Subject: Crop-spraying drone, 20 litres

Hello,

Our dealers sell sprayers to farms with small or steep fields that a tractor can't work. They now want a battery-powered spraying drone with four rotors and a 20-litre tank. We'd build 20,000 a year. It is a mid-priced product: cost matters, but not more than a safe flight.

It must lift 20 kg of liquid and hover with a full tank for 0.11 h. Ready to fly with its battery and an empty tank, it should weigh no more than 36 kg, so that two people can carry it. For the road, one person folds it by hand to fit a floor space of 1.2 x 1.1 m. It must refuse to start if anything that folds has been left unlocked.

We want at least 14 L/min in total, with a droplet size that the pilot can change in flight. The pilot must see how much liquid is left. The tank has to come out by hand for washing.

It must take our existing battery: 14 cells, 52.22 V, 15.5 Ah, 6.6 kg, 268 mm wide, 145 deep and 200 high. A groove 19.8 mm wide and 8 deep runs down each end, 23 mm behind the middle, and a blade plug overhangs the back. Dealers film their demonstrations, so please leave a seat for our camera pole, whose foot has two M4 holes 72 mm apart.

It works outdoors at 0 to 45 °C, in dust and drifting chemicals, and is hosed down every evening.

We make farm-equipment components on our own lines for casting, moulding, presswork, machining, welding and painting. Our regular suppliers cover forgings, profiles, tube work, composites, rubber, springs, gears, heat treatment, electronics, motors and sensors.

Please send us a design that we can tool up for.

Regards

## Design

**What 20 kg of liquid does to the rotors**

I allow 32 kg for the aircraft with its battery, so take-off is at 52 kg. Each rotor lifts 52 x 9.81 / 4 = 127.5 N in hover.

The motor set I choose gives 9 N m lasting at 56 A in its phase leads and 17 N m peak. Hover takes 47 A, or 9 x 47/56 = 7.55 N m, so the lasting rating holds. Lift follows torque, so the peak is 17/7.55 = 2.25 times hover, or at most 287 N a rotor. That is my load case for arms, hinges and frame. With an empty tank, the same lift from all four would load everything on board with 4 x 287 / (32 x 9.81) = 3.7 times its weight. I keep that figure to be safe, though the motors' joint current limit, given at the end, holds the four below it.

The battery holds 52.22 x 15.5 = 809 Wh. I expect it to give 33 A a rotor in hover, 6.9 kW in all, which gives 7.0 minutes. Propellers of 1,270 mm make this possible. With 1,000 mm the power rises 1.27 times, to 8.8 kW and the time falls to 5.5 minutes, below the 6.6 asked. Much larger ones would touch: the rear tips already pass about 40 mm apart.

**Two storeys for four arms**

An arm reaches about 620 mm from pivot to rotor, and the front and rear pivots stand about 600 mm apart, so folded arms must pass each other. Side by side on one level, the folded blades of both arms, about 160 mm wide a pair, would have to lie next to each other, which needs a wider frame. I put them on two levels instead. The front joints stand at 472 mm and the rear ones at 342, and two side beams fall 145 mm between the cross frames. The front arms fold back above the beams and the rear arms fold forward below them, each into a sprung clip. With the blades laid together, the package is about 0.98 x 0.87 m.

**Arms and their locks**

The arm tubes are bought carbon fibre, 40 x 36 mm and 220 g each. The same section in aluminium weighs about 390 g. At the root screws' holes, 287 N x 538 mm on a net section modulus of 1,840 mm3 gives 84 MPa.

Each root has two lugs on an 8 mm hardened steel sleeve. The lift's moment, 287 x 0.621 = 178 N m, divides over lugs 52 mm apart into 3.4 kN each. Where the sleeve is bored for its closing screw, that is 113 MPa in shear.

A plain latch would leave play, so a cam lever pulls each arm's end face against its knuckle. It holds 820 N at 61 mm from the pivot, or 50 N m. The motor's reaction and the rear rotors' 4-degree sideways lean ask for at most 17 + 12 = 29 N m. The cam rests 13 degrees past centre, and a sprung catch covers the lever. A magnet in the lever works a Hall switch in the tube, and an open lock bars the start.

**Blades that fold and hubs that rock**

A rigid hub would send uneven blade lift into the motor shaft as bending. Mine teeters by 3 degrees on a cross bolt, against rubber buffers and then a steel pin. The blades turn on 17 mm bushes between two forged clamp plates.

The blades are moulded in PA6-GF30. I estimate 3.4 kN of pull on each at full power. The eye's two sides have 153 mm2, so they carry 22 MPa on average. Three flutes under the thick root keep it free of voids.

**Liquid that weighs itself**

The tank is blown in HDPE, with a narrow body between the beams and wide shoulders above them. Its section of about 0.099 m2 over 0.215 m holds 21 L. It stands on three load cells, which give the remaining liquid at any slope of the surface; a float would mislead in a tilted tank. Coned cups drop over tapered pins, so the tank needs no screws.

Weight alone wouldn't keep the tank there when the aircraft drops fast or lands on its side. Two webbing straps therefore cross its roof from beam to beam, one ahead of the filler and one behind. They are sewn to length with 3 mm of play, so the load cells still feel only the tank, and the 22 mm pins stay in their cups. The rotors can't push down, so a drop or a gust hardly loads the straps. For a tipped landing I allow four times the full tank's weight, 4 x 22 x 9.81 = 863 N. If one strap takes it all, each of its ends carries 432 N, and the buckles hold 500.

Fixed nozzles would tie droplet size to flow. Two spinning discs under the rear rotors set it by speed, up to 14,000 rpm. Throwing 8 L/min off a 26 mm radius takes 0.133 kg/s x 0.026² x 1,466 rad/s = 0.13 N m, against a lasting 0.14. Each disc has its own pump, driven through a plastic can by magnets, so the pumps need no shaft seal.

**How 20,000 a year shapes the pieces**

- **Cross frames, knuckles, roots, motor housings and levers** are die-cast in A380. A frame milled from solid would start as a block of about 8 kg. Casting asks for draft and open trays, and only seats, holes and threads are machined.
- **Side beams** are extruded. One 7 mm wall takes threads, and the hollow carries cables.
- **Clamps** are forged, because they carry the blades' pull.
- **Cradle, brackets and covers** are stamped and bent from 5052 sheet.
- **Nose covers, clips, pump parts and controller saddles** are moulded. ASA serves for the nose in sunlight, and HDPE wherever a part is welded to the tank.
- **Bungs and gaskets** are die-cut.

Motors, bearings, sensors, modules, load cells, valves, tank straps and the flow meter are bought.

**Cables and hoses through the hinges**

Each knuckle has a channel open toward the fold. Looms and spray hoses pass through it into the tubes. The front arms' power runs back through the beams to the power board in the rear frame, close to the battery socket. The rear looms cross inside that frame to gain slack for folding. Slit rubber bungs close round looms that already have their plugs on.

**Building and servicing it**

Frames and beams come first, then boards, load cells and landing gear. Arms arrive complete with motor and controller and hang on their hinge sleeves; then the looms are drawn through. Nose, tank with its straps, rear cover, propellers and battery cradle follow.

In the field the battery lifts out past a latch. Two hoses and two plugs are then uncoupled, both strap buckles are opened, and the tank lifts off its pins.

**Check against the brief**

Three tests named below, of the landing reserve, of a start with a folded blade and of the blades' pull, hold up the release.

- Payload and tank of 20 L: met, about 21 L to the brim.
- Hover for 0.11 h (6.6 minutes): 7.0 calculated, to be tested. There is almost no reserve for landing: with 0.08 kW for the electronics, 6.98 kW x 0.11 h takes 768 of the 809 Wh. The flight controller therefore counts the charge and lands the aircraft by itself when 40 Wh are left; a test has to show that these 0.3 minutes are enough for that. If the 33 A holds at 15 °C, the thinner air at 45 °C asks 5% more: 0.11 h then takes 805 Wh and leaves 4. That must be worked out before release, and weight taken off if it is confirmed.
- Mass up to 36 kg: met at 32.3 kg with the camera.
- Folded within 1.2 x 1.1 m: met, about 0.98 x 0.87 m.
- No start when unlocked: met for the four arms. The blades have no lock and swing open by themselves. The flight controller therefore turns the rotors slowly first, and stops them if shaking or motor current shows a blade still folded; tests have to set the limits.
- 14 L/min: designed for 16, to be tested. The disc motors have only about 6% of torque to spare.
- Droplet size set in flight: met, by disc speed.
- Liquid left: met, by weight.
- Tank out by hand: met, after the battery and two strap buckles.
- Existing battery and camera pole: met in size, with 19 mm guides in the 19.8 mm grooves and two M4 holes 72 mm apart. The brief doesn't give the plug's contacts, so I must ask for their drawing.
- 0 to 45 °C, chemicals and hosing: to be tested. The nose is vented and the rear frame is open at its knuckles, and the boards and plugs in both aren't sealed in the model; they must be coated or enclosed first.
- Mid price: not costed. Each arm needs its own drilled tube, which adds part numbers.

One further risk remains: damp nylon blades still need a proof pull. The 22 MPa is an average, so the eye's notch and fatigue have to be worked out too.

All four motors at their 88 A peak would draw 352 A through a 300 A battery socket, whose two bullets a pole carry only 120 A each. The flight controller must therefore limit them to 224 A together. That is 56 A each, against 33 in hover, and leaves 16 A for the nose and the atomisers, which take 15. The buyer must still say what the battery's own fuse and protection let through.

design.py (build123d, millimetres) builds the pieces and their assembly, and ends with product, the parts list, where each made piece names the folder of its shop programs. Its other words: bodies: what moves as one, the first standing still; joins: how the copies of a body hold; joints: a tree, each at 0 in the pose drawn; stops: copies that meet at the end of a range; followers: pushed along until they touch; order: each copy with the way it comes from, and how far; show: about six seconds of the product at work; beside: lies by the product; bends: pressed aside as the other moves; limbs: a latch, tab or flap that bends as part of its piece; carries: the load of its use; yearly: how many are made in a year; spec: the ratings, loads, sizes and flows of such a product; drives: what moves each axis; tools: tool points with their payload; balances: it walks, flies, swims or balances; harnesses: wires and cables with their ends, holds and runs, cut to length. Part 1 of 5:

FILE: design.py
"""Four-rotor crop-spraying drone with a 20 L tank: arms open and locked, blades folded inward."""

import math
from collections import defaultdict
from functools import cache

from build123d import *


# ---------------------------------------------------------------- sizes
DRAFT = 1.0
WALL = 2.5
SHEET_CORNER = 4
PITCH = {3: 0.5, 4: 0.7, 5: 0.8, 6: 1.0, 8: 1.25, 9.73: 0.907, 13.16: 1.337}
CLEAR = {3: 3.4, 4: 4.5, 5: 5.5, 6: 6.6, 8: 8.5}
PILOT = 2.5  # for 2.9 thread-forming screws
BOTH = (1, -1)

# Arms: joint face of the right-hand arm, heading from +x, rise, roll of the hinge, roll of the motor, fold
FRONT_ARM = dict(face=(211, -357, 472), heading=-33, rise=-6, roll=2, twist=0, fold=120)
REAR_ARM = dict(face=(210, 337, 342), heading=37, rise=8, roll=0, twist=-4, fold=123)
ARM_LENGTH = 575  # joint face to motor axis
TUBE_D, TUBE_BORE, TUBE_START = 40, 36, 6
TUBE_SLOT = (-42, 36, 22)  # under the speed controller: place, length, width
SLEEVE_D, SLEEVE_LENGTH = 43, 38
FRONT_SLEEVE_AT, REAR_SLEEVE_AT = 132, 146
BUNG_AT, BUNG_LENGTH, BUNG_D = 44, 10, 36.6
BUNG_LOOM, BUNG_HOSE = (6, 11), (-9, 8)  # height above the axis and bore
BUNG_SLIT = 0.6  # the bungs are closed round finished looms, and their seats press the slits shut

# Folding hinge, about the joint face: x along the arm, z along the pivot, +y the side to which it folds
PIVOT = (-46, 26)
PIVOT_D, PIVOT_PLAY, PIVOT_LENGTH = 8, 0.04, 58.2
PIVOT_HEAD = (13, 3)
KNUCKLE_LENGTH, KNUCKLE_FLANGE, KNUCKLE_SEAT, KNUCKLE_SEAT_D = 68, 6, 21.4, 16
KNUCKLE_SCREWS = [(y, z) for y in (-16, 10) for z in (28, -28)]
HINGE_BUSH = (10, 7.5, 15, 1)  # seat, length, flange and its thickness
LUG_INNER, LUG_OUTER, LUG_R, LUG_BACK = KNUCKLE_SEAT + HINGE_BUSH[3] + 0.15, 29.5, 12, -20
ROOT_FLANGE, ROOT_LENGTH, ROOT_D, ROOT_BORE = 6.5, 46, 47, 40.2
ROOT_SCREW_AT, ROOT_RIB = 37, 25
ROOT_GUSSET, ROOT_GUSSETS_AT = (5, 38.5, 23), (-45, -135)  # thickness, reach at the flange, slope; turned toward each lug
LOCK_LINE, LOCK_ANCHOR = -35, -12
LOCK_PIN_D, LOCK_PIN_PLAY, ANCHOR_PIN_LENGTH, LEVER_PIN_LENGTH = 8, 0.12, 17, 24
NUT_SEAT, NUT_SEAT_D, STUD_BORE, STUD_WAY = 3.2, 11, 3.2, 4.2  # on the lever pin
STUD_FLATS, STUD_FLATS_LENGTH, STUD_THREADS = 3.1, 22, (11, 12)  # the flats keep the open lever in line
LOCK_SPRING = (4.2, 10, 1.2, 4, 5.2)  # bore, across, a nested pair's thickness, pairs, fitted height: 820 N, and 920 N over centre
CAM_R, CAM_BACK, CAM_THROW, CAM_PAST = 9, 7.2, 3, 13  # the shut lever stands CAM_PAST degrees past centre
CAM_CENTRE = (-CAM_THROW * math.cos(math.radians(CAM_PAST)), -CAM_THROW * math.sin(math.radians(CAM_PAST)))
CAM_SEAT_T, CAM_SEAT_LIP, CAM_SEAT_HALF, CAM_SEAT_PEG = 2.5, 5.8, 13, (3, 3, 8.5)  # under the cam, its lip's edge from the stud, half width; pegs: across, long, place
LEVER_AT = ROOT_FLANGE + CAM_SEAT_T + CAM_R - CAM_CENTRE[0]
LEVER_LENGTH, LEVER_HALF, LEVER_SLOT, STUD_SLOT, STUD_LENGTH, STUD_TAIL = 90, 12.5, 5.8, 2.2, 53, 5
LEVER_FOOT, LEVER_BACK, LEVER_FINGER_ROOM = (52, 64), 1, 15  # from and to; the back under the catch; under the turned-up tail
LOCK_MAGNET, LOCK_SENSOR = (6, 8), (7, 6)  # across and long; the south pole faces the switch, which trips only past centre
CATCH_AT = LEVER_AT + sum(LEVER_FOOT) / 2
CATCH_PAD, CATCH_ROOT, CATCH_LEAF, CATCH_BARB, CATCH_OPEN = 2.5, -22, 1.8, 4.9, 5.5
LEVER_OPEN, LEVER_SWING, LINK_OPEN, REAR_LINK_SWING = 76, 106, 35, 100

# Cross frames, about the middle of the web: +y is the open side
FRAME_FRONT_AT = (0, -347, 478)
FRAME_DEPTH, FRAME_HALF_HEIGHT, FRAME_HALF_WIDTH, FRAME_ROUND = 107, 39, 169, 2.5
FRAME_END_WALL, FRAME_SIDE_WALL, FRAME_LAND = 7, 4.8, 7
BEAM_SEAT = (44, 25)  # depth and half height of the milled seat
BEAM_OUTER, BEAM_WIDTH, BEAM_HEIGHT, BEAM_THICK_WALL = 163, 27, 40, 7
BEAM_SPAN, BEAM_DROP, BEAM_END = 515, 145, 19
BEAM_SLOPE = math.degrees(math.asin(BEAM_DROP / BEAM_SPAN))
DUCT_BUNG_AT, DUCT_BUNG_T, DUCT_PRESS = 11, 6, 0.6  # in the duct's mouth
DUCT_LOOM, DUCT_TRUNK = (-7, 11), (9, 6)  # height above the middle and bore
BEAM_SCREWS = [(s, t) for s in (-10, 10) for t in (-10, 10)]
BEAM_PINS, BEAM_PIN = [(0, 14), (0, -14)], (6, 12)  # they carry the rotors' lift into the beams
WEB_PORT = (103, 8, 20)  # cable ports into the nose: x, z, diameter
BOSS_HEIGHT = 6
HUB_BOARD, HUB_BOARD_AT, HUB_BOARD_SCREWS = (170, 50), 11, [(x, y) for x in (-80, 0, 80) for y in (20, -20)]
POWER_BOARD, POWER_BOARD_SCREWS = (110, 64), [(x, y) for x in (-50, 50) for y in (27, -27)]
BOARD_T = 1.6
PANEL_HALF, PANEL_T, PANEL_LIP, PANEL_DROP, PANEL_SCREW_AT = 128, 1.0, 14, 58, 100
PANEL_AT = FRAME_DEPTH + 1.8
COVER_LIP, COVER_NOTCH, COVER_GASKET_T = 7, (135, 32), 2.5  # lower lip; it drops between the beams, and its shoulders reach over them; foam, squeezed to 1.8
TOP_RIB_X = 92  # tapped ribs under the top wall

# Landing gear
LEG_D, LEG_WALL, LEG_BEND = 22, 2, 45
FOOT_X, LEG_LEAN, LEG_SPLAY = 205, 7.3, 11
ARCH_RISE, ARCH_SLOPE = 57, 28
SOCKET_LENGTH, SOCKET_BORE, SOCKET_FLOOR, SOCKET_FLANGE, SOCKET_BOLT_AT = 54, 22.25, 7, 5, 36
SOCKET_SCREWS = [(-13, 21), (-13, -21), (-32, 11), (-32, -11)]
BAR_D, BAR_WALL, BAR_GAP = 16, 1.5, 15
FRONT_BAR_Z, REAR_BAR_Z = 273, 178
TEE_GAP, TEE_WALL, TEE_BOSS = 0.4, 3, 11.5
TEE_SCREWS, TEE_BAR_SCREW = [(21.5, 16), (17.5, -16)], 37

# Clips for the folded arms
CLIP_BASE, CLIP_WIDTH, CLIP_SCREW, CLIP_T = 4, 21, 10, 4.2
CLIP_SQUEEZE, CLIP_FLOOR = 0.3, 1.2  # into the arm's rubber sleeve, and clear of it
CLIP_LIP, CLIP_ROOT, CLIP_OPEN = 12.8, 2, 7  # the sprung hook reaches so far past the arm's centre: a mouth of 39 for the sleeve's 43

# Motor mount, about the crossing of tube and motor axes
WEDGE = 4  # the motor leans outward on its tube
MOUNT = (33, 31, 32)  # half length, half width, height of one half
MOUNT_BORE, MOUNT_NOTCH, MOUNT_SADDLE = 40.2, 6.5, 14  # the halves close on each other, and are bonded to the tube
MOUNT_PEG = (6, 3)  # it stands in the tube's wall, and clocks the motor
MOUNT_SCREWS = [(x, y) for x in (22, -22) for y in (25.5, -25.5)]
STALK_SCREWS = [(0, 25.5), (0, -25.5)]
CAP_DEPTH, CAP_SCREWS = 21, [(16, 20), (-16, 20)]

# Motor, about the underside of its base
BEARING = (15, 32, 9)  # 6002-2RS C3
BEARING_SPLIT, BEARINGS_AT, BEARING_SEAT = 20.4, (4, 27), 31.98  # 32 N7
BASE_D, BASE_HUB_D, BASE_SHOULDER_D, BASE_BORE, BASE_TOP = 116, 40, 45, 28, 36
STATOR_D, STATOR_STACK, STATOR_AT, SLOTS, POLES = 100, 28, 11, 36, 42
MAGNET_RING_D, BELL_BORE = 114, 114.06
BELL_D, BELL_ROOF, BELL_TOP, BELL_PAD, BELL_SLEEVE = 122.6, 44, 46.5, 51, 36.6
DISC_D, DISC_UNDER, DISC_TOP, DISC_VANES, DISC_SCREW_R = 141, 50.6, 52.4, 30, 44
SHAFT_HEAD, SHAFT_END, SHAFT_PRESS, SHAFT_JOURNAL = (19.95, 2.5), 1, 0.05, 14.98  # 15 f6: it slides through both bearings by hand
CIRCLIP_GROOVE = (14.3, 1.1)  # DIN 471 15 x 1

# Teetering hub and blades
POST_LENGTH, POST_WIDTH, POST_BASE, POST_HEIGHT, POST_TAPER = 40, 58, 5, 53, 12
POST_CHEEK, POST_STOCK, POST_FACED = (14, 20), 0.3, 18  # the cheeks are milled so far down, to centre the propeller
POST_SCREWS = [(x, y) for x in (12, -12) for y in (24.7, -24.7)]
TEETER_AT, TEETER_D, TEETER = 95.5, 6, 3
TEETER_BUSH = (8, 8, 12, 1)  # seat, length, flange and its thickness
STOP_PIN, STOP_HOLE = (8, 40), 11.2  # the lower clamp's pin meets its holes in the cheeks at TEETER degrees
CLAMP_T, CLAMP_R, CLAMP_BOSS, CLAMP_BORE_AT = 6, 16.5, 9, 7.5
CLAMP_HALF = POST_CHEEK[0] - TEETER_BUSH[3] - 0.05
BLADE_BOLT, BLADE_ROOT_T, BLADE_EYE, BLADE_NECK, BLADE_FOLD = 36, 13, 29.2, 26.4, 104
BLADE_BUSH, BLADE_WASHER = (6.2, 17, 15), (17.2, 30, 0.5)
STOP_PIN_AT = TEETER_AT - 2 * CLAMP_BORE_AT - BLADE_BUSH[2]
DISC_SPRING = (17.3, 29.7, 0.8, 1)  # a nested pair as fitted: 160 N on the blade's washers
BUFFER_AT, BUFFER_D, BUFFER_HEIGHT = 14.5, 8, 9.3  # 10 when free, 9 under the hub
BLADE_ROWS = [  # from the bolt: station, leading edge, trailing edge, pitch, thickness
    (15, 11, -11, 0, 4.6), (39, 14.5, -15.5, 2, 4.6), (67, 19, -30, 11, 5.2), (102, 26, -52, 19, 5.6), (142, 30, -62, 20, 6),
    (192, 30, -61, 17.5, 6), (252, 28, -56, 14.5, 5.6), (317, 25, -50, 12.5, 5.1), (382, 22, -44, 10.5, 4.6),
    (447, 19, -38, 9, 4), (507, 16, -32, 8, 3.5), (552, 12, -28, 7.5, 3), (582, 5, -25, 7, 2.5), (599, -7, -23, 7, 2)]
BLADE_SHANK = (62, 125)  # the root keeps its thickness to the first station, and runs out in the aerofoil by the second
BLADE_FLUTES = (2.2, 7.3, 2)  # three along the root's underside keep it free of voids: width, pitch, floor
BLADE_EDGE = 1.0  # land at both edges

# Speed controller, about the top of its saddle
ESC_AT, ESC_HEIGHT = 378, 40
ESC_HALF = (60, 24.5)
ESC_SCREWS = [(x, y) for x in (53, -53) for y in (17, -17)]
ESC_BOARD = (114, 42)
ESC_PAD, ESC_PAD_FREE = (0, 32, 19, 1.0), 1.25  # from, to, half width, squeezed thickness
ESC_GASKET_T = 2  # foam, squeezed to ESC_LID_GAP
ESC_LID_GAP, ESC_LID_TOP, ESC_HUMP, ESC_FINS, ESC_FIN_PITCH = 1.35, 5.1, 20.8, 11, 4.4
ESC_SPREADER, ESC_FIN_TOP = 6.6, 19  # the floor between the fins, and their tips
ESC_VENTS, ESC_VENT_PITCH, ESC_VENT = 11, 7.6, (4, -27, -6)  # width, from, to
ESC_SHROUD_T, ESC_SHROUD_SCREW = 1.8, (47, -9)
BOOT_AT, BOOT_LENGTH, BOOT_BORE, BOOT_PITCH = 7, 14, 6, 7.2  # each bore grips a lead of 6.2

# Nose, in the front frame's coordinates: each facet of the right half by three corners
SHELL = 2.2
BROW_INNER, BROW_OUTER, JAW = (88, -131, 36), (142, -78, 36), (141, -76, -18)
NOSE_TOP = 98
CHEEK = (BROW_INNER, BROW_OUTER, JAW)
FOREHEAD = ((0, -192, 20), (34, -192, 20), (0, -140, 62))
CROWN = ((0, -140, 62), (60, -140, 62), (0, -90, NOSE_TOP))
ROOF = ((0, 0, NOSE_TOP), (70, 0, NOSE_TOP), (0, -90, NOSE_TOP))
BLUNT = ((0, -180, 20), (30, -180, 20), (0, -172, -41))
NOSE_BODIES = [  # a point inside, then the facets
    ((0, -40, 20), [CHEEK, FOREHEAD, CROWN, ROOF, BLUNT,
                    (BROW_INNER, BROW_OUTER, (100, -52, 90)),
                    (BROW_OUTER, JAW, (166, -36, 36)),
                    (BROW_OUTER, (166, -36, 30), (160, -22, 62)),
                    ((171, 0, 36), (171, 80, 36), (165, 0, 65)),
                    ((165, 0, 65), (165, 80, 65), (112, 0, 91)),
                    ((112, 0, 91), (112, 80, 91), (72, 0, NOSE_TOP)),
                    (JAW, (95, -121, -26), (106, -55, -47)),
                    ((166, 0, -27), (106, 0, -49), (106, -55, -47)),
                    ((0, 0, -49), (106, 0, -49), (0, -55, -47)),
                    ((0, 90, 40), (100, 90, 40), (0, 84, 80)),
                    ((0, 84, 80), (100, 84, 80), (0, 50, NOSE_TOP))]),
    ((0, -110, 30), [CHEEK, FOREHEAD, CROWN, ROOF, BLUNT,
                     (BROW_INNER, (68, -151, 53), (70, -105, 80)),
                     ((0, 0, 0), (50, 0, 0), (0, -50, 0)), ((0, -60, 0), (50, -60, 0), (0, -62, 50)),
                     ((96, -120, 36), (96, -60, 36), (66, -60, NOSE_TOP))]),
    ((0, -150, 0), [FOREHEAD, CROWN,
                    ((0, -192, 20), (34, -192, 20), (0, -184, -41)),
                    ((34, -192, 20), (44, -184, -41), (50, -160, 20)),
                    ((0, -184, -41), (44, -184, -41), (0, -150, -62)),
                    ((0, -150, -62), (40, -150, -62), (0, -110, -64)),
                    ((44, -184, -41), (36, -150, -62), (56, -160, -36)),
                    ((0, -112, 0), (50, -112, 0), (0, -112, 50))]),
    ((0, -80, -40), [((0, 0, -70), (63, 0, -70), (0, -125, -67)),
                     ((63, 0, -70), (108, 0, -46), (60, -125, -67)),
                     ((0, -156, -34), (60, -156, -34), (0, -136, -67)),
                     ((62, -148, -36), (60, -136, -67), (104, -60, -44)),
                     ((0, 0, -20), (50, 0, -20), (0, -50, -20)), ((0, 20, 0), (50, 20, 0), (0, 20, 50))])]
NOSE_SEAM = ((0, -33, 39), (0, -92, NOSE_TOP))
NOSE_GAP, KNUCKLE_ROOM = 0.3, 44
CHEEK_SEAM, CHEEK_SEAM_DEPTH = (130.5, 131.5, -18, 35), 0.6
VENT = [(37, 25), (42, 25), (64, 52), (57, 52)]
NOSE_SCREW, NOSE_STANDOFF, NOSE_SCREW_SEAT = (123, 8), 80, 91
LAMP_AT, LAMP_SIZE = (55, -147, -50), (14, 15)
CAMERA_SLOT = (25, -55)
STEREO_AT, STEREO_SCREW, STEREO_SEAT = (0, -136, 78), 28, 7.5
RADAR_AT, RADAR_D, RADAR_HEIGHT, RADAR_SCREW_R = (0, -42, NOSE_TOP), 87, 142, 30
RADAR_ROOF = 3.2
MAST_AT, MAST_D = (137, 0, 96), 41
HOOD_SCREWS = [(x, y) for x in (TOP_RIB_X, -TOP_RIB_X) for y in (16, 66)]
DECK_Z, DECK_T, DECK_LIP, DECK_LIP_T, DECK_BOSS = -34.5, 2.5, 17.5, 3.5, 4
DECK_RIB, DECK_REST = (46, -122), (44, -128)  # its ribs, and where the cover rests on it
DECK_OUTLINE = [(122, -50), (56, -138)]
DECK_SCREWS = [(x, -23.5) for x in (-105, -38, 38, 105)]
AERIAL_AT = (115, -20)
AVIONICS_AT, RADIO_AT, SPRAY_AT = (0, -96), (-74, -72), (74, -72)
AVIONICS_SCREWS = [(x, y) for x in (34, -34) for y in (36, -36)]
MODULE_SCREWS = [(0, 29), (0, -29)]
MODULES = {  # place, half sizes, height, and the sockets on top
    "Avionics module": (AVIONICS_AT, (42, 31), 24, {"bus": ("JST PH 9", -18, 22), "gimbal": ("JST GH 8", 10, 22), "stereo": ("JST GH 6", 26, 10), "video": ("JST GH 4", -32, 10)}),
    "Radio module": (RADIO_AT, (24, 24), 16, {"bus": ("JST PH 4", 8, 16), "video": ("JST GH 4", 16, 4), "right RTK": ("U.FL", -9, 12), "left RTK": ("U.FL", -14, 12),
                                              "right aerial": ("U.FL", -4, 20), "left aerial": ("U.FL", -19, 20)}),
    "Spray module": (SPRAY_AT, (24, 24), 18, {"supply": ("XT30", 3, 3), "bus": ("JST GH 3", 2, 11), "right pump": ("MR30", -15, 3), "left pump": ("MR30", -15, 11), "meter": ("JST GH 4", -17, 19),
                                              "left cell": ("JST GH 4", -6, 19), "front cell": ("JST GH 4", 5, 19), "right cell": ("JST GH 4", 16, 11)})}
GIMBAL_AT, GIMBAL_SCREWS = (0, -146, -70), [(12, -132), (-12, -132)]

# Tank, about the middle of its bottom
TANK_AT = (0, -100, 215)
TANK_PROFILE = [(68, 0), (127, 52), (127, 305), (159, 305), (172, 336), (152, 396)]
TANK_HALF, TANK_WALL, TANK_CORNER, TANK_EDGE = 110, 2.6, 12, 8
TANK_BROW = (90, 345, 25)  # half width, top, proud
SUMP, SUMP_DEPTH, DRAIN_AT, DRAIN_D = (60, -22, 84), 14, 18, 13.16  # half width, from, to; the drain's plug is G1/4
PICK_UP_AT, PICK_UP_D, PICK_UP_END, STRAINER = 60, 16, 0, (26, 14, 6)  # strainer: across, high, depth of its socket
VENT_STEM, VENT_HOLES, UMBRELLA_D = 6, (6, 3, 7), 22  # air holes: number, across, radius
NECK_D, NECK_BORE, NECK_HEIGHT, NECK_TOP, NECK_PITCH = 145, 135, 12, 410, 3  # thread M145 x 3
THREAD_LEAD_IN = 1.5
FILLER_D, FILLER_SKIRT, FILLER_GASKET = 152, 12.6, 1.6
GASKET, GASKET_SEAT, GASKET_RIB = (126, NECK_D - 4, 2), 1.2, (127, 1.1)  # it is stretched over a rib in the cap
CELL, CELL_SCREWS, CELL_PIN_HOLES = (80, 12.7), (5, 20), (75, 60)  # sealed bar load cell of the TAL220 pattern: two M5, two M4
TANK_PIN, TANK_PIN_TAPER, TANK_FOOT = (11, 22), 3.5, (20, 8.4, 20.5)  # diameter and height; half sizes and depth of the coned cup
FRONT_CELL_AT, REAR_CELL_X, REAR_CELL_Y = 51, 143, -84
CELL_LAND = 5.8
CELL_GUSSET = (-10.5, 4.4, 88, 104)  # it ties the front cell's land to the web and the top wall: place, thickness and rise at the web, length
BRACKET_T, BRACKET_WIDTH, BRACKET_SCREW = 4, 40, 9
METER_AT, METER_PAD, METER_SCREW, METER_EAR, METER_PORT = 88, 10, 24, 4.6, 9
HOSE_D, HOSE_BORE, PORT_D, PORT_DEPTH, INLINE_AT = 8, 6, 12, 14, (32, -122, 135)  # all ports are push-in collets for 8 mm hose
TIE_MOUNT = (12.5, 3.4)
STRAP_AT, STRAP_WIDTH, STRAP_T, STRAP_PLAY = 90, 20, 1.5, 3  # one ahead of the filler and one behind it; the play keeps them off the load cells
STRAP_BUCKLE = (85, 130, 26, 8)  # from, to, width, height

# Pump, about its seat on the tank's back
PUMP_AT = (36, 32)
PUMP_D, VOLUTE_D, PUMP_BORE, PUMP_INLET, PUMP_TOP, PUMP_SCREW_R = 46, 44.4, 36, 14, 19, 26.5
PUMP_OUTLET, PUMP_OUTLET_D, PUMP_SPIGOT, SPIGOT_D = (29, 12.5, 9), 16, 12, 16.9
SPIGOT_BARB = (7.5, 2.8, 0.4, 25)  # two snap into the pick-up's windows, and keep it on and pointing down: from the seat, across, high, flank
G_EIGHTH, FITTING_THREAD, FITTING_HEIGHT = 9.73, 6, 21  # push-in fitting G1/8
PUMP_INSERT = (4, 6)  # M3 heat-set insert: its hole and length; the knurl of 4.6 melts into the wall
PUMP_LUGS = (90, 210, 330)
CAN_FLANGE, CAN_TOP, SPINDLE_AT, SPINDLE_D, SPINDLE_LENGTH = 3, 40, 8, 3, 30
PUMP_WASHER, PUMP_WASHER_AT, MAGNET_AT, MAGNET_LENGTH, MAGNET_D = (3.2, 7, 1), 11.3, 17, 14, 18
IMPELLER_BUSH, IMPELLER_BUSH_AT = (3.04, 6, 19.7), 12.5

# Atomiser, down from the arm's axis
STALK_FLANGE, STALK_END, STALK_D, STALK_TAPER, STALK_RIB = 4, -168, 42, 0.7, 3.6
STALK_SCREW_AT, STALK_PORT_AT = -152, -52
ATOMISER_TOP, ATOMISER_FACE, SHROUD_D, SHROUD_RIM, SHROUD_SCREW_R = -128, -177, 63, -201, 12
FEED_AT, FEED_SLOPE, FEED_STEM, FEED_LEG = -171, 45, 30, 17  # the elbow aims at the disc's hub
SPINNER_AT, SPINNER_D = -206, 52
ATOMISER_PLUGS = {"M12 power 4": (0, -6.3), "M8 3": (0, 9.6)}  # sealed
VALVE_AT, VALVE_SCREW, VALVE_FOOT, VALVE_PORT, VALVE_HALF = (33, -106), 14, 28.2, (35, -9), 20

# Battery
BATTERY = (268, 145, 200)
BUMPERS = [(38, 168, 200), (30, 0, 18)]  # width, from, to
BATTERY_AT = (0, 139, 290)
SPARE_AT, CONTROLLER_AT = (0, -295, 0), (4, -62, 196)
POLE_AT, POLE_D, POLE_KNOB, POLE_TOP, ACTION_CAMERA = (-8, 25), 20, 290, 407, (44, 33, 70)
POLE_FOOT = 4  # a plate, screwed to the rear frame's ribs
CRADLE_AT, CRADLE_WIDTH, CRADLE_HEIGHT, CRADLE_T, CRADLE_SCREW = 162, 80, 132, 2.5, 30
CRADLE_TONGUE = (95, 135, 45)  # from, to, and reach under the battery's front, so that the latch can't rock it
GUIDE, GUIDES_AT, GUIDE_SCREW, GROOVE = (10, 14, 36.5), (18, 112), 5.5, (9.9, 8)  # half sizes and reach; half width and depth
OUTLET_AT, OUTLET_SCREW, OUTLET_HEIGHT = 74, 36, 24  # battery socket on the rear frame
LATCH_FACE, LATCH_HOOK, LATCH_HALF, LATCH_FOOT, LATCH_RIM, LATCH_OPEN = [(19, 0), (17.6, 68.5)], 3.5, 24, 3, 16, 4

# Electrics: steady currents at full load, and where the plugs stand on their boards
VOLTS, ROTOR_AMPS, NOSE_AMPS, ATOMISER_AMPS, PUMP_AMPS = 52.22, 33, 5.5, 4.8, 2
PHASE_AMPS = 56  # in a rotor motor's leads at its rated 9 N m; 47 in hover
ESC_SIGNAL_AT, ESC_POWER_AT, ESC_PHASES_AT, ESC_SENSOR_AT, PHASE_PITCH = -52.5, -42, 41, (-43.2, -14.6), 7.6
BATTERY_PADS, BATTERY_HOLE = [(-7, -12), (-7, -21), (7, -12), (7, -21)], 5.2
POWER_PLUGS = dict(J2=(31, -11.2), J3=(-31, -11.2), J4=(31, 11.2), J5=(-31, 11.2), J6=(-20.5, -27), J7=(-35, -27), J8=(38, 27), J9=(-38, 27),
                   J10=(21, -27), J11=(0, 27), J12=(17, 26.5), J13=(-17, 26.5))
HUB_PLUGS = dict(J1=(-54, -2), J2=(68, 14), J3=(-54, -11), J4=(54, -2), J5=(-54, 7), J6=(-20, 19), J7=(-66, 19), J8=(54, 19), J9=(16, 19), J10=(38, 19), J11=(-42, 19))


# ---------------------------------------------------------------- frames of reference
def point(frame, *xyz):
    """A point of a frame, in the coordinates in which that frame stands."""
    return (frame * Pos(*xyz)).position


def way(frame, *xyz):
    return point(frame, *xyz) - frame.position


def seat(at, out):
    """A place whose z points along out."""
    return Plane(at, z_dir=out).location


def polar(r, degrees):
    return r * math.cos(math.radians(degrees)), r * math.sin(math.radians(degrees))


def slope(degrees):
    return math.tan(math.radians(degrees))


FLIP = Rot(180, 0, 0)
HALF_TURN = Rot(0, 0, 180)
FRONT = Pos(*FRAME_FRONT_AT)
BEAM = FRONT * Pos(0, FRAME_DEPTH - BEAM_END, 0) * Rot(-BEAM_SLOPE, 0, 0)
REAR = Pos(point(BEAM, 0, BEAM_SPAN, 0)) * Pos(0, FRAME_DEPTH - BEAM_END, 0) * HALF_TURN
FRAME_TOP = Pos(0, 0, FRAME_HALF_HEIGHT) * Rot(DRAFT, 0, 0)
FRAME_FLOOR = Pos(0, 0, -FRAME_HALF_HEIGHT) * Rot(-DRAFT, 0, 0)
RIM = FRAME_HALF_HEIGHT + FRAME_DEPTH * slope(DRAFT)
COVER_HALF = RIM + 0.1
TANK = Pos(*TANK_AT)


class Arm:
    """One corner. hand: 1 where the rotor turns anticlockwise from above; hub and folds: how its propeller stands."""

    def __init__(self, name, side, hand, hub, folds, face, heading, rise, roll, twist, fold):
        self.name, self.side, self.hand, self.folds, self.fold = name, side, hand, folds, fold
        self.front = heading < 0
        self.sleeve = FRONT_SLEEVE_AT if self.front else REAR_SLEEVE_AT
        bearing = 90 - side * (90 - heading)
        self.tube = Pos(side * face[0], *face[1:]) * Rot(0, 0, bearing) * Rot(0, -rise, 0) * Rot(side * roll, 0, 0)
        self.fold_side = side if self.front else -side
        self.hinge = self.tube if self.fold_side > 0 else self.tube * FLIP
        self.pivot = self.tube * Pos(PIVOT[0], self.fold_side * PIVOT[1])
        self.catch = self.hinge * Pos(CATCH_AT, 0) * Rot(90, 0, 0)
        self.esc = self.tube * Pos(ESC_AT, 0, ESC_HEIGHT)
        self.tip = self.tube * Pos(ARM_LENGTH, 0, 0) * Rot(side * twist, 0, 0) * Rot(0, WEDGE, 0)
        self.motor = self.tip * Pos(0, 0, MOUNT[2])
        self.rotor = self.motor * Rot(0, 0, hub - bearing)
        folded = self.hinge * Pos(*PIVOT) * Rot(0, 0, fold)
        self.stowed, self.stowed_along = point(folded, self.sleeve - PIVOT[0], -PIVOT[1], 0), way(folded, 1, 0, 0)


ARMS = [Arm("front right", 1, 1, 66, (80, -100), **FRONT_ARM), Arm("front left", -1, -1, -41, (74, -89), **FRONT_ARM),
        Arm("rear right", 1, -1, 142, (82, -95), **REAR_ARM), Arm("rear left", -1, 1, 32, (-80, 100), **REAR_ARM)]


def beam_z(y):
    """Height of the side beams' middle line."""
    return BEAM.position.Z - (y - BEAM.position.Y) * slope(BEAM_SLOPE)


def clip_place(arm):
    """Where an arm's clip stands on the beam: z outward, y square to the folded arm and toward it."""
    across = Vector(0, -arm.stowed_along.Z, arm.stowed_along.Y).normalized()
    rise = (arm.stowed.Z - beam_z(arm.stowed.Y)) / (across.Z + across.Y * slope(BEAM_SLOPE))
    foot, out = Vector(arm.side * BEAM_OUTER, arm.stowed.Y, arm.stowed.Z) - across * rise, Vector(arm.side, 0, 0)
    return Plane(foot, x_dir=across.cross(out), z_dir=out).location


def leg_seat(frame, depth):
    """Where the hoop's plane meets the underside of a cross frame, in FRAME_FLOOR."""
    return FOOT_X - (point(frame * FRAME_FLOOR, 0, depth, 0).Z - LEG_D / 2) * slope(LEG_LEAN), depth


def leg_axis(side):
    """A leg's frame, z up its tube, seen from its seat."""
    return Rot(DRAFT, 0, 0) * Rot(0, -side * LEG_LEAN, 0) * Rot(-LEG_SPLAY, 0, 0)


def leg_frame(frame, foot, side):
    return frame * FRAME_FLOOR * Pos(side * foot[0], foot[1]) * leg_axis(side)


def on_leg(leg, z):
    up = way(leg, 0, 0, 1)
    return leg.position + up * ((z - leg.position.Z) / up.Z)


FRONT_LEG, REAR_LEG = leg_seat(FRONT, 74), leg_seat(REAR, 68)
HOOP = Pos(FOOT_X, 0, LEG_D / 2) * Rot(0, -LEG_LEAN, 0) * Plane.YZ.location
TEE_ANGLE = math.degrees(math.asin(math.sin(math.radians(LEG_LEAN)) * math.cos(math.radians(LEG_SPLAY))))
FRONT_BAR = round(2 * (on_leg(leg_frame(FRONT, FRONT_LEG, 1), FRONT_BAR_Z).X - BAR_GAP), 1)
REAR_BAR = round(2 * (on_leg(leg_frame(REAR, REAR_LEG, -1), REAR_BAR_Z).X - BAR_GAP), 1)
TANK_LEDGE = TANK_AT[2] + TANK_PROFILE[2][1] + (REAR_CELL_Y + CELL_PIN_HOLES[0] - TANK_AT[1]) * slope(DRAFT)
FRONT_FOOT = FRONT * FRAME_FLOOR * Pos(0, FRONT_CELL_AT + CELL_PIN_HOLES[0], CELL_LAND + CELL[1] + TANK_PIN[1] + WALL)
BROW_LOW = FRONT_FOOT.position.Z - TANK_AT[2] - (TANK_AT[1] - TANK_HALF - FRONT_FOOT.position.Y) * slope(DRAFT)
BRACKET_AT = (BEAM_OUTER, REAR_CELL_Y + sum(CELL_SCREWS) / 2, TANK_LEDGE - WALL - TANK_PIN[1] - CELL[1] - 3 * slope(DRAFT))
BRACKET_DROP = BRACKET_AT[2] - beam_z(BRACKET_AT[1])
BRACKET_SHELF, BRACKET_LEG = BEAM_OUTER - REAR_CELL_X + 10, round(BRACKET_DROP + 21)


# ---------------------------------------------------------------- drilled holes
def hole(at, along, d, depth, **more):
    """A drilled hole; tap: the depth of its thread, ream: finished with a reamer."""
    return dict(at=Vector(at), along=Vector(along), d=d, depth=depth, **more)


def moved(frame, holes):
    return [dict(h, at=point(frame, *h["at"]), along=way(frame, *h["along"])) for h in holes]


UP, DOWN = (0, 0, 1), (0, 0, -1)
KNUCKLE_BORES = [hole((*PIVOT, 23), DOWN, HINGE_BUSH[0], 46, ream=True), hole((LOCK_ANCHOR, LOCK_LINE, 10), DOWN, LOCK_PIN_D, 20, ream=True)]
KNUCKLE_HOLES = [hole((-KNUCKLE_LENGTH, y, z), (1, 0, 0), CLEAR[5], KNUCKLE_FLANGE + 1) for y, z in KNUCKLE_SCREWS]
ROOT_SCREW_SEATS = [turn * Pos(ROOT_SCREW_AT, 0, ROOT_RIB) * Rot(0, DRAFT, 0) for turn in (Location(), FLIP)]
ROOT_HOLES = [hole((*PIVOT, 30), DOWN, PIVOT_D, 60, ream=True), *[moved(s, [hole((0, 0, 0), DOWN, 4, 9, tap=7)])[0] for s in ROOT_SCREW_SEATS]]
LEVER_HOLES = [hole((0, 0, 15), DOWN, LOCK_PIN_D, 30, ream=True)]
PIVOT_HOLES = [hole((0, 0, -PIVOT_LENGTH), UP, 5, 15, tap=12)]
ANCHOR_PIN_HOLES = [hole((LOCK_PIN_D / 2, 0, 0), (-1, 0, 0), 4, 11, tap=9.5)]
LEVER_PIN_HOLES = [hole((LOCK_PIN_D / 2, 0, 0), (-1, 0, 0), d, depth) for d, depth in ((NUT_SEAT_D, LOCK_PIN_D / 2 - NUT_SEAT), (STUD_BORE, LOCK_PIN_D + 2))]
BASE_HOLES = [hole((x, y, 0), UP, 5, 11, tap=9.5) for x, y in MOUNT_SCREWS]
DISC_SCREWS = [polar(DISC_SCREW_R, a) for a in (0, 120, 240)]
BELL_HOLES = [*[hole((x, y, BELL_PAD), DOWN, 4, 10, tap=8.5) for x, y in POST_SCREWS], *[hole((x, y, DISC_UNDER), DOWN, 3, 9, tap=8) for x, y in DISC_SCREWS]]
POST_HOLES = [hole((0, 0, 0), UP, 20, POST_BASE + 1, ream=True), hole((0, POST_CHEEK[1], TEETER_AT - BELL_PAD), (0, -1, 0), TEETER_D, 2 * POST_CHEEK[1] + 1, ream=True),
              hole((0, POST_CHEEK[1], STOP_PIN_AT - BELL_PAD), (0, -1, 0), STOP_HOLE, 2 * POST_CHEEK[1] + 1), *[hole((x, y, 0), UP, CLEAR[4], POST_BASE + 1) for x, y in POST_SCREWS]]
CLAMP_HOLES = [hole((k * BLADE_BOLT, 0, 0), UP, 6.2, CLAMP_T + 1) for k in BOTH]
CLAMP_BORES = [hole((0, CLAMP_HALF, CLAMP_BORE_AT), (0, -1, 0), TEETER_BUSH[0], 2 * CLAMP_HALF + 1, ream=True)]
CAP_SEAT = HALF_TURN * Pos(MOUNT[0], 0, -3) * Rot(0, -DRAFT, 0) * Pos(0, 0, 3) * Plane.YZ.location
MOUNT_HOLES = moved(CAP_SEAT, [hole((y, z, 0), DOWN, 3, 8, tap=7) for y, z in CAP_SCREWS])
MOUNT_HOLES += [hole((*at, MOUNT[2]), DOWN, 4, 12, tap=10.5) for at in STALK_SCREWS]
STALK_SCREW_ANGLES = (60, 180, 300)
STALK_HOLES = [*[hole((*polar(STALK_D / 2, a), STALK_SCREW_AT), (*polar(-1, a), 0), CLEAR[3], 6) for a in STALK_SCREW_ANGLES],
               hole((STALK_D / 2 + STALK_RIB, 0, STALK_PORT_AT), (-1, 0, 0), 14, 11),
               hole((-STALK_D / 2, 0, ATOMISER_TOP + 0.5), (1, 0, 0), 6, 6),  # the drain
               *[hole((STALK_D / 2 + STALK_RIB, 0, VALVE_AT[1] + k * VALVE_SCREW), (-1, 0, 0), PILOT, 9) for k in BOTH]]
FEED = Pos(*VALVE_PORT, FEED_AT) * Rot(0, 0, math.degrees(math.atan2(VALVE_PORT[1], VALVE_PORT[0])))
FEED_TILT = Rot(0, FEED_SLOPE, 0)
SHROUD_HOLES = moved(FEED * FEED_TILT, [hole((0, 0, -16), DOWN, HOSE_D, 15)])
HOUSING_HOLES = [hole(PUMP_OUTLET, (-1, 0, 0), G_EIGHTH, 10, tap=8.5)]
TANK_HOLES = [hole((k * PUMP_AT[0], TANK_HALF, PUMP_AT[1]), (0, -1, 0), PUMP_INLET + 4, 5) for k in BOTH]
DRAIN = Pos(0, 0, -SUMP_DEPTH) * Rot(DRAFT, 0, 0) * Pos(0, DRAIN_AT) * FLIP
TANK_HOLES += moved(DRAIN, [hole((0, 0, 0), DOWN, 18, 4)])


def bar_holes(length):
    return [hole((k * (length / 2 + BAR_GAP - TEE_BAR_SCREW), 0, BAR_D / 2), DOWN, CLEAR[3], BAR_D + 1) for k in BOTH]


def socket_holes(side):
    flange = moved(leg_axis(side).inverse(), [hole((side * x, y, 0), DOWN, CLEAR[4], SOCKET_FLANGE + 0.5) for x, y in SOCKET_SCREWS])
    return [hole((0, 0, -SOCKET_LENGTH), UP, SOCKET_BORE, SOCKET_LENGTH - SOCKET_FLOOR), hole((0, 18, -SOCKET_BOLT_AT), (0, -1, 0), CLEAR[4], 36), *flange]


def beam_seats(side):
    """Where the arm clips, the bracket, the cradle and the tank's straps are screwed to a beam's outer face."""
    spot = lambda y: Vector(side * BEAM_OUTER, y, beam_z(y))
    upper, lower = ([point(clip_place(arm), 0, k * CLIP_SCREW, 0) for k in BOTH] for arm in ARMS if arm.side == side)
    return dict(upper=upper, lower=lower, cradle=[spot(CRADLE_AT + k * CRADLE_SCREW) for k in BOTH], strap=[spot(TANK_AT[1] + k * STRAP_AT) for k in BOTH],
                bracket=[spot(BRACKET_AT[1]) + Vector(0, j, k) * BRACKET_SCREW for j in BOTH for k in BOTH])


def beam_holes(side):
    ends = [hole((side * BEAM_OUTER, end + s, t), (-side, 0, 0), 5, 10, tap=9) for end in (0, BEAM_SPAN) for s, t in BEAM_SCREWS]
    ends += [hole((side * BEAM_OUTER, end + s, t), (-side, 0, 0), BEAM_PIN[0], BEAM_THICK_WALL + 0.5) for end in (0, BEAM_SPAN) for s, t in BEAM_PINS]
    rest = moved(BEAM.inverse(), [hole(at, (-side, 0, 0), 4, 10, tap=9) for spots in beam_seats(side).values() for at in spots])
    return moved(Pos(-side * (BEAM_OUTER - BEAM_WIDTH / 2), 0, 0), ends + rest)


def side_wall(y):
    """Half width of a cross frame at a depth."""
    return FRAME_HALF_WIDTH - (FRAME_DEPTH - y) * slope(DRAFT / 2)


def beam_spots(front, pattern):
    """The (y, z) of a beam's screws or pins in a cross frame."""
    beam = (FRONT if front else REAR).inverse() * BEAM
    return [tuple(point(beam, 0, s + (0 if front else BEAM_SPAN), t))[1:] for s, t in pattern]


def frame_hinges(front):
    return [(FRONT if front else REAR).inverse() * arm.hinge for arm in ARMS if arm.front == front]


def frame_holes(front):
    foot = FRONT_LEG if front else REAR_LEG
    holes = [h for hinge in frame_hinges(front) for h in moved(hinge, [hole((-KNUCKLE_LENGTH, y, z), (-1, 0, 0), 5, 11, tap=9.5) for y, z in KNUCKLE_SCREWS])]
    holes += [hole((k * FRAME_HALF_WIDTH, y, z), (-k, 0, 0), d, 8) for k in BOTH
              for d, pattern in ((CLEAR[5], BEAM_SCREWS), (BEAM_PIN[0], BEAM_PINS)) for y, z in beam_spots(front, pattern)]
    holes += moved(FRAME_FLOOR, [hole((k * (foot[0] + x), foot[1] + y, 0), UP, 4, 10, tap=8.5) for k in BOTH for x, y in SOCKET_SCREWS])
    holes += moved(FRAME_TOP if front else Pos(0, 0, RIM), [hole((k * TOP_RIB_X, PANEL_SCREW_AT, 0), DOWN, 4, 10, tap=8.5) for k in BOTH])
    if front:
        holes += moved(FRAME_TOP, [hole((x, y, 0), DOWN, 4, 10, tap=8.5) for x, y in HOOD_SCREWS])
        holes += moved(FRAME_FLOOR, [hole((0, FRONT_CELL_AT + y, 0), UP, CLEAR[5], 7) for y in CELL_SCREWS])
        holes += [hole((x, 0, z), (0, 1, 0), 4, 12, tap=10.5) for x, z in DECK_SCREWS + [(k * NOSE_SCREW[0], NOSE_SCREW[1]) for k in BOTH]]
        holes += [hole((x, -BOSS_HEIGHT, HUB_BOARD_AT + z), (0, 1, 0), 3, 11, tap=10) for x, z in HUB_BOARD_SCREWS]
    else:
        holes += [hole((x, WALL + BOSS_HEIGHT, z), (0, -1, 0), 3, 11, tap=10) for x, z in POWER_BOARD_SCREWS]
        holes += moved(FRAME_TOP, [hole((0, OUTLET_AT, 0), DOWN, 25, 4), *[hole((k * OUTLET_SCREW, y, 0), DOWN, 4, 10, tap=8.5) for k in BOTH for y in (OUTLET_AT, POLE_AT[1])]])
        holes += moved(FRAME_FLOOR, [hole((x, FRAME_DEPTH - 5, 0), UP, 4, 4) for x in (-80, 80)])  # drains
        holes += moved(FRAME_FLOOR, [hole((0, 24, 0), UP, 14, 4), *[hole((k * OUTLET_SCREW, 94, 0), UP, 4, 10, tap=8.5) for k in BOTH]])
    return holes


# ---------------------------------------------------------------- sketches and features
def rect(x0, x1, y0, y1, r=0):
    with BuildSketch() as sketch:
        with Locations(((x0 + x1) / 2, (y0 + y1) / 2)):
            RectangleRounded(abs(x1 - x0), abs(y1 - y0), r) if r else Rectangle(abs(x1 - x0), abs(y1 - y0))
    return sketch.sketch


def disc(d, at=(0, 0)):
    with BuildSketch() as sketch:
        with Locations(at):
            Circle(d / 2)
    return sketch.sketch


def outline(corners, r=0):
    """A polygon with its corners rounded by r, or by a corner's own third number."""
    with BuildSketch() as sketch:
        Polygon(*[c[:2] for c in corners], align=None)
        for corner in corners:
            if radius := corner[2] if len(corner) > 2 else r:
                fillet(sketch.vertices().sort_by_distance((*corner[:2], 0))[0], radius)
    return sketch.sketch


def across_x(corners):
    """The corners of a right half, and their mirror images."""
    return [*corners, *[(-c[0], *c[1:]) for c in reversed(corners)]]


def across_y(corners):
    return [*corners, *[(c[0], -c[1], *c[2:]) for c in reversed(corners)]]


def prism(sketch, z0, z1, draft=0, at=Plane.XY):
    """A sketch extruded from z0 to z1 of a plane, narrowing by draft on the way."""
    solid = Solid.extrude(sketch.face(), (0, 0, z1 - z0))
    if draft:
        solid = solid.draft(solid.faces().sort_by(Axis.Z)[1:-1], Plane((0, 0, 0), z_dir=(0, 0, z1 - z0)), draft)
    return (at.location if isinstance(at, Plane) else at) * Pos(0, 0, z0) * solid


def pad(sketch, z0, z1, draft=0, at=Plane.XY, mode=Mode.ADD):
    add(prism(sketch, z0, z1, draft, at), mode=mode)


def pocket(sketch, z0, z1, draft=0, at=Plane.XY):
    pad(sketch, z0, z1, draft, at, Mode.SUBTRACT)


def revolved(profile):
    """An outline of (radius, z) turned about z."""
    return revolve(Plane.XZ * outline(profile).face(), Axis.Z, mode=Mode.PRIVATE).solid()


def spin(profile, mode=Mode.ADD):
    add(revolved(profile), mode=mode)


def drill(holes):
    add([Solid.make_cylinder(h["d"] / 2, h["depth"], Plane(h["at"], z_dir=h["along"])) for h in holes], mode=Mode.SUBTRACT)


def faceted(planes):
    """The solid that lies behind all these planes."""
    solid = Solid.make_box(1000, 1000, 1000, Plane((-500, -500, -500)))
    for plane in planes:
        solid = solid.split(plane, keep=Keep.BOTTOM)
    return solid


def facing(frame, at, out):
    """A plane given in a frame."""
    return Plane(point(frame, *at), z_dir=way(frame, *out))


def level(part, z):
    """The edges that lie at a height."""
    return [e for e in part.edges() if all(abs((e @ t).Z - z) < 1e-4 for t in (0, 0.3, 0.7, 1))]


def round_corners(sheet, thickness):
    fillet([edge for edge in sheet.edges() if abs(edge.length - thickness) < 0.01 * thickness], SHEET_CORNER)


def bent_strip(corners, thickness, bends):
    """The section of a bent sheet; bends pairs the index of each inner corner with that of its outer one."""
    radii = {k: r for inner, outer in bends for k, r in ((inner, 1.5 * thickness), (outer, 2.5 * thickness))}
    return outline([(*c, radii.get(k, 0)) for k, c in enumerate(corners)])


# ---------------------------------------------------------------- centre frame
# Pieces that are cast, forged or moulded and then cut give their blank with raw=True.
def frame_body(front, inside=False):
    """The tray of a cross frame, or the room in it."""
    walls = [(Plane.XZ, WALL), (facing(FRAME_TOP, (0, 0, 0), UP), WALL), (facing(FRAME_FLOOR, (0, 0, 0), DOWN), WALL), (Plane((0, FRAME_DEPTH, 0), z_dir=(0, 1, 0)), -1)]
    walls += [(Plane((k * FRAME_HALF_WIDTH, FRAME_DEPTH, 0), z_dir=(k, -slope(DRAFT / 2), 0)), FRAME_SIDE_WALL) for k in BOTH]
    walls += [(facing(hinge, (-KNUCKLE_LENGTH, 0, 0), (1, 0, 0)), FRAME_END_WALL) for hinge in frame_hinges(front)]
    tray = faceted([plane.offset(-wall * inside) for plane, wall in walls])
    return tray.fillet(FRAME_ROUND - inside, [edge for edge in tray.edges() if edge.center().Y < FRAME_DEPTH - 1])


def cell_gusset():
    x, thick, high, long = CELL_GUSSET
    web = prism(rect(x - thick / 2, x + thick / 2, 0, high + 1), 0, -long, 0.7, FRAME_FLOOR * Plane.XZ.location)
    return web.split(facing(FRAME_FLOOR, (0, long, 0), (0, high, long)), keep=Keep.BOTTOM)


def cross_frame(front, raw):
    with BuildPart() as room:
        add(frame_body(front, inside=True))
        ribs = [(FRAME_TOP, TOP_RIB_X, -1)] + ([] if front else [(FRAME_TOP, OUTLET_SCREW, -1), (FRAME_FLOOR, OUTLET_SCREW, 1)])
        for k in BOTH:
            for wall, x, inward in ribs:  # lands for threads
                pocket(outline([(k * x - 6.5, -2), (k * x + 6.5, -2), (k * x + 4.5, 112), (k * x - 4.5, 112)]), 0, inward * FRAME_LAND, at=wall)
            pocket(outline([(k * (108 if front else 126), -2), (k * 175, -2), (k * 175, 112), (k * (111 if front else 129), 112)]), 0, FRAME_LAND, at=FRAME_FLOOR)
            add(faceted([Plane((k * (BEAM_OUTER - 0.4), FRAME_DEPTH, 0), z_dir=(-k, slope(DRAFT), 0)),
                         *[Plane((0, FRAME_DEPTH, up * (BEAM_SEAT[1] - 1)), z_dir=(0, slope(DRAFT), up)) for up in BOTH]]), mode=Mode.SUBTRACT)  # the seat of a beam
        if front:
            edge, end = CELL_GUSSET[0], FRONT_CELL_AT + 27
            pocket(outline([(9, -2), (7.5, end), (edge, end), (edge, -2)]), 0, CELL_LAND, at=FRAME_FLOOR)
            add(cell_gusset(), mode=Mode.SUBTRACT)
        for x, z in DECK_SCREWS + [(k * NOSE_SCREW[0], NOSE_SCREW[1]) for k in BOTH] if front else POWER_BOARD_SCREWS:
            pocket(disc(8.4, (x, z)), 0, -WALL - BOSS_HEIGHT, 3, Plane.XZ)
    with BuildPart() as frame:
        add(frame_body(front))
        add(room.part, mode=Mode.SUBTRACT)
        for hinge in frame_hinges(front):  # the arms' cables come in here
            x, _, z = point(hinge, -KNUCKLE_LENGTH - 3, 0, 0)
            inner, outer = (math.copysign(edge, x) for edge in (abs(x) - 15, min(abs(x) + 9.5, BEAM_OUTER - 2)))
            pocket(rect(inner, outer, z - 17.5, z + 17.5, 6), -62, 2, DRAFT, Plane.XZ)
        if front:
            for k in BOTH:
                pocket(disc(WEB_PORT[2] + 0.2, (k * WEB_PORT[0], WEB_PORT[1])), -WALL - 0.1, 0.1, 2, Plane.XZ)
            for x, z in HUB_BOARD_SCREWS:
                pad(disc(7.6, (x, HUB_BOARD_AT + z)), 0, BOSS_HEIGHT, 3, Plane.XZ)
        if not raw:
            for k in BOTH:
                pocket(rect(k * (BEAM_OUTER - 12), k * BEAM_OUTER, -BEAM_SEAT[1] - 6, BEAM_SEAT[1] + 6, 5.99), BEAM_SEAT[0] - FRAME_DEPTH, -FRAME_DEPTH - 1, at=Plane.XZ)
            drill(frame_holes(front))
    return frame.part


def make_front_frame(raw=False):
    return cross_frame(True, raw)


def make_rear_frame(raw=False):
    return cross_frame(False, raw)


def beam_duct(side):
    """The hollow of a beam in x and z: its outer wall is thick, for threads."""
    return -side * (BEAM_WIDTH / 2 - WALL), side * (BEAM_WIDTH / 2 - BEAM_THICK_WALL), WALL - BEAM_HEIGHT / 2, BEAM_HEIGHT / 2 - WALL


def side_beam(side):
    half = BEAM_WIDTH / 2
    with BuildPart() as beam:
        pad(rect(-half, half, -BEAM_HEIGHT / 2, BEAM_HEIGHT / 2, 2), BEAM_END, -BEAM_SPAN - BEAM_END, at=Plane.XZ)
        pocket(rect(*beam_duct(side), 2), BEAM_END, -BEAM_SPAN - BEAM_END, at=Plane.XZ)
        for end, out in ((-BEAM_END, -1), (BEAM_SPAN + BEAM_END, 1)):  # mitres open the duct toward the middle
            pocket(outline([(side * half, end), (-side * half, end), (-side * half, end - out * BEAM_WIDTH)]), -BEAM_HEIGHT, BEAM_HEIGHT)
        drill(beam_holes(side))
    return beam.part


def make_right_beam():
    return side_beam(1)


def make_left_beam():
    return side_beam(-1)

def duct_bung_corners():
    x0, x1, z0, z1 = beam_duct(1)
    return across_x([((x1 - x0 + DUCT_PRESS) / 2, k * (z1 - z0 + DUCT_PRESS) / 2, 2) for k in (-1, 1)])


def make_duct_bung():
    with BuildPart() as bung:
        pad(outline(duct_bung_corners()), 0, DUCT_BUNG_T)
        for y, d in (DUCT_LOOM, DUCT_TRUNK):
            pocket(disc(d, (0, y)), 0, DUCT_BUNG_T)
            pocket(rect(-BUNG_SLIT / 2, BUNG_SLIT / 2, y, math.copysign(BEAM_HEIGHT, y)), 0, DUCT_BUNG_T)
    return bung.part


def make_frame_panel():
    t, edge = PANEL_T, PANEL_AT
    with BuildPart() as panel:
        pad(bent_strip([(edge - PANEL_LIP, 0), (edge, 0), (edge, -PANEL_DROP), (edge + t, -PANEL_DROP), (edge + t, t), (edge - PANEL_LIP, t)], t, [(1, 4)]), -PANEL_HALF, PANEL_HALF, at=Plane.YZ)
        round_corners(panel, t)
        for k in BOTH:
            pocket(disc(CLEAR[4], (k * TOP_RIB_X, PANEL_SCREW_AT)), 0, t)
    return panel.part


def make_rear_cover():
    """It closes the power board's tray, round the beams."""
    t, edge, half, (notch, high) = PANEL_T, PANEL_AT, COVER_HALF, COVER_NOTCH
    inside = [(edge - PANEL_LIP, half), (edge, half), (edge, -half), (edge - COVER_LIP, -half)]
    outside = [(edge - COVER_LIP, -half - t), (edge + t, -half - t), (edge + t, half + t), (edge - PANEL_LIP, half + t)]
    with BuildPart() as cover:
        pad(bent_strip(inside + outside, t, [(1, 6), (2, 5)]), -FRAME_HALF_WIDTH, FRAME_HALF_WIDTH, at=Plane.YZ)
        round_corners(cover, t)
        for k in BOTH:
            pocket(rect(k * notch, k * 200, -2 * half, high, 2), PANEL_LIP - edge, -edge - t, at=Plane.XZ)
            pocket(disc(CLEAR[4], (k * TOP_RIB_X, PANEL_SCREW_AT)), half, half + t)
    return cover.part


def cover_gasket_corners():
    """It lies against the top and the inner side of each beam."""
    top, inner, edge = BEAM_END * slope(BEAM_SLOPE) + BEAM_HEIGHT / 2 / math.cos(math.radians(BEAM_SLOPE)) + 0.4, BEAM_OUTER - BEAM_WIDTH, RIM - 1
    return across_x([(inner, -edge), (inner, top), (FRAME_HALF_WIDTH, top), (FRAME_HALF_WIDTH, edge)])


def make_cover_gasket():
    with BuildPart() as gasket:
        pad(outline(cover_gasket_corners()), 0, COVER_GASKET_T)
    return gasket.part


def clip_seat(arm):
    """The y and z of the folded arm's axis in its clip."""
    return tuple(point(clip_place(arm).inverse(), *arm.stowed))[1:]


def clip_well(arm):
    """The room between a clip's gussets, and the holes of its screws."""
    rise, reach = clip_seat(arm)
    with BuildPart() as well:
        pad(rect(-24, rise - SLEEVE_D / 2 - CLIP_T + 1, -6.8, 6.8), reach + 50, CLIP_BASE, 0.55, Rot(0, 0, 90))
        for k in BOTH:
            pad(disc(CLEAR[4] + 0.2, (0, k * CLIP_SCREW)), CLIP_BASE, 0, DRAFT)
    return well.part


def arm_clip(arm):
    """z outward from the beam, y toward the folded arm."""
    (rise, reach), jaw, t = clip_seat(arm), SLEEVE_D / 2 - CLIP_SQUEEZE, CLIP_T
    lip = math.sqrt(jaw ** 2 - (CLIP_LIP - CLIP_FLOOR) ** 2)
    about_arm = lambda corners: [(rise + c[0], reach + c[1], *c[2:]) for c in corners]
    with BuildSketch() as profile:
        with Locations((rise, reach)):
            SlotCenterToCenter(2 * CLIP_FLOOR, 2 * (jaw + t), rotation=90)
        add(outline([(-18, -1), (rise - 16, -1), (rise - 16, 12, 20), *about_arm([(CLIP_ROOT + 2, -jaw - 3), (-jaw - 1, 0), (-jaw - t, -8)]), (-18, 8, 4)]))
        with Locations((rise, reach)):
            SlotCenterToCenter(2 * CLIP_FLOOR, 2 * jaw, rotation=90, mode=Mode.SUBTRACT)
        add(outline(about_arm([(-jaw, CLIP_FLOOR), (0, 0), (lip, CLIP_LIP), (40, CLIP_LIP), (40, 40), (-40, 40), (-40, 9), (-jaw - 1.5, 9)])), mode=Mode.SUBTRACT)
        add(outline(about_arm([(lip, CLIP_LIP), (lip + t, CLIP_LIP - 1), (lip + t + 5, CLIP_LIP + 7, 1.8), (lip + 5.5, CLIP_LIP + 9.5, 1.8)])))  # the lead-in
    with BuildSketch() as hollow:
        add(outline([(rise - jaw - 1, 3.5, 1), (rise - 19, 3.5, 1), (rise - 19, 13, 1), *about_arm([(CLIP_ROOT - 1.5, -jaw - 3), (-jaw - 1, -jaw / 4)])]))
        add(disc(2 * jaw + 7, (rise, reach - CLIP_FLOOR)), mode=Mode.SUBTRACT)
        fillet(hollow.vertices().sort_by_distance((rise, reach, 0))[:2], 0.8)
    with BuildPart() as clip:
        for k in BOTH:
            pad(profile.sketch, 0, k * CLIP_WIDTH / 2, 0.6, Plane.YZ)
            pocket(hollow.sketch, k * CLIP_WIDTH / 2, k * 1.5, DRAFT, Plane.YZ)
        split(bisect_by=Plane.XY)
        add(clip_well(arm), mode=Mode.SUBTRACT)
    return clip.part


def make_upper_arm_clip():
    return arm_clip(ARMS[0])


def make_lower_arm_clip():
    return arm_clip(ARMS[2])


def make_cell_bracket():
    t, inner, low = BRACKET_T, -BRACKET_SHELF, -BRACKET_LEG
    with BuildPart() as bracket:
        pad(bent_strip([(inner, -t), (0, -t), (0, low), (t, low), (t, 0), (inner, 0)], t, [(1, 4)]), -BRACKET_WIDTH / 2, BRACKET_WIDTH / 2, at=Plane.XZ)
        round_corners(bracket, t)
        for k in BOTH:
            pocket(disc(CLEAR[5], (REAR_CELL_X - BEAM_OUTER, k * (CELL_SCREWS[1] - CELL_SCREWS[0]) / 2)), -t, 0)
            for j in BOTH:
                pocket(disc(CLEAR[4], (j * BRACKET_SCREW, k * BRACKET_SCREW - BRACKET_DROP)), 0, t, at=Plane.YZ)
    return bracket.part


CRADLE_HOLES = [(k * CRADLE_SCREW, beam_z(CRADLE_AT + k * CRADLE_SCREW) - BATTERY_AT[2]) for k in BOTH]
CRADLE_HOLES += [(0, z + k * GUIDE_SCREW) for z in GUIDES_AT for k in BOTH]


def cradle_tongue(side):
    (near, far, reach), edge = CRADLE_TONGUE, -CRADLE_WIDTH / 2
    return [(side * near, edge), (side * near, edge - reach, SHEET_CORNER), (side * far, edge - reach, SHEET_CORNER), (side * far, edge)]


def make_battery_cradle():
    t, x = CRADLE_T, BEAM_OUTER
    with BuildPart() as cradle:
        pad(bent_strip(across_x([(x, 0), (x, CRADLE_HEIGHT), (x + t, CRADLE_HEIGHT), (x + t, -t)]), t, [(0, 3), (7, 4)]), -CRADLE_WIDTH / 2, CRADLE_WIDTH / 2, at=Plane.XZ)
        round_corners(cradle, t)
        for k in BOTH:
            pad(outline(cradle_tongue(k)), -t, 0)
        for at in CRADLE_HOLES:
            pocket(disc(CLEAR[4], at), -x - t, x + t, at=Plane.YZ)
    return cradle.part


def make_battery_guide():
    width, height, reach = GUIDE
    with BuildPart() as guide:
        pad(rect(-width, width, -height, height, 7), 0, reach, DRAFT)
        chamfer(level(guide, reach), 1)
        pocket(rect(2.8 - width, width - 2.8, 2.8 - height, height - 2.8, 4.2), reach, WALL, DRAFT)
        for k in BOTH:
            pocket(disc(CLEAR[4], (0, k * GUIDE_SCREW)), 0, WALL)
    return guide.part
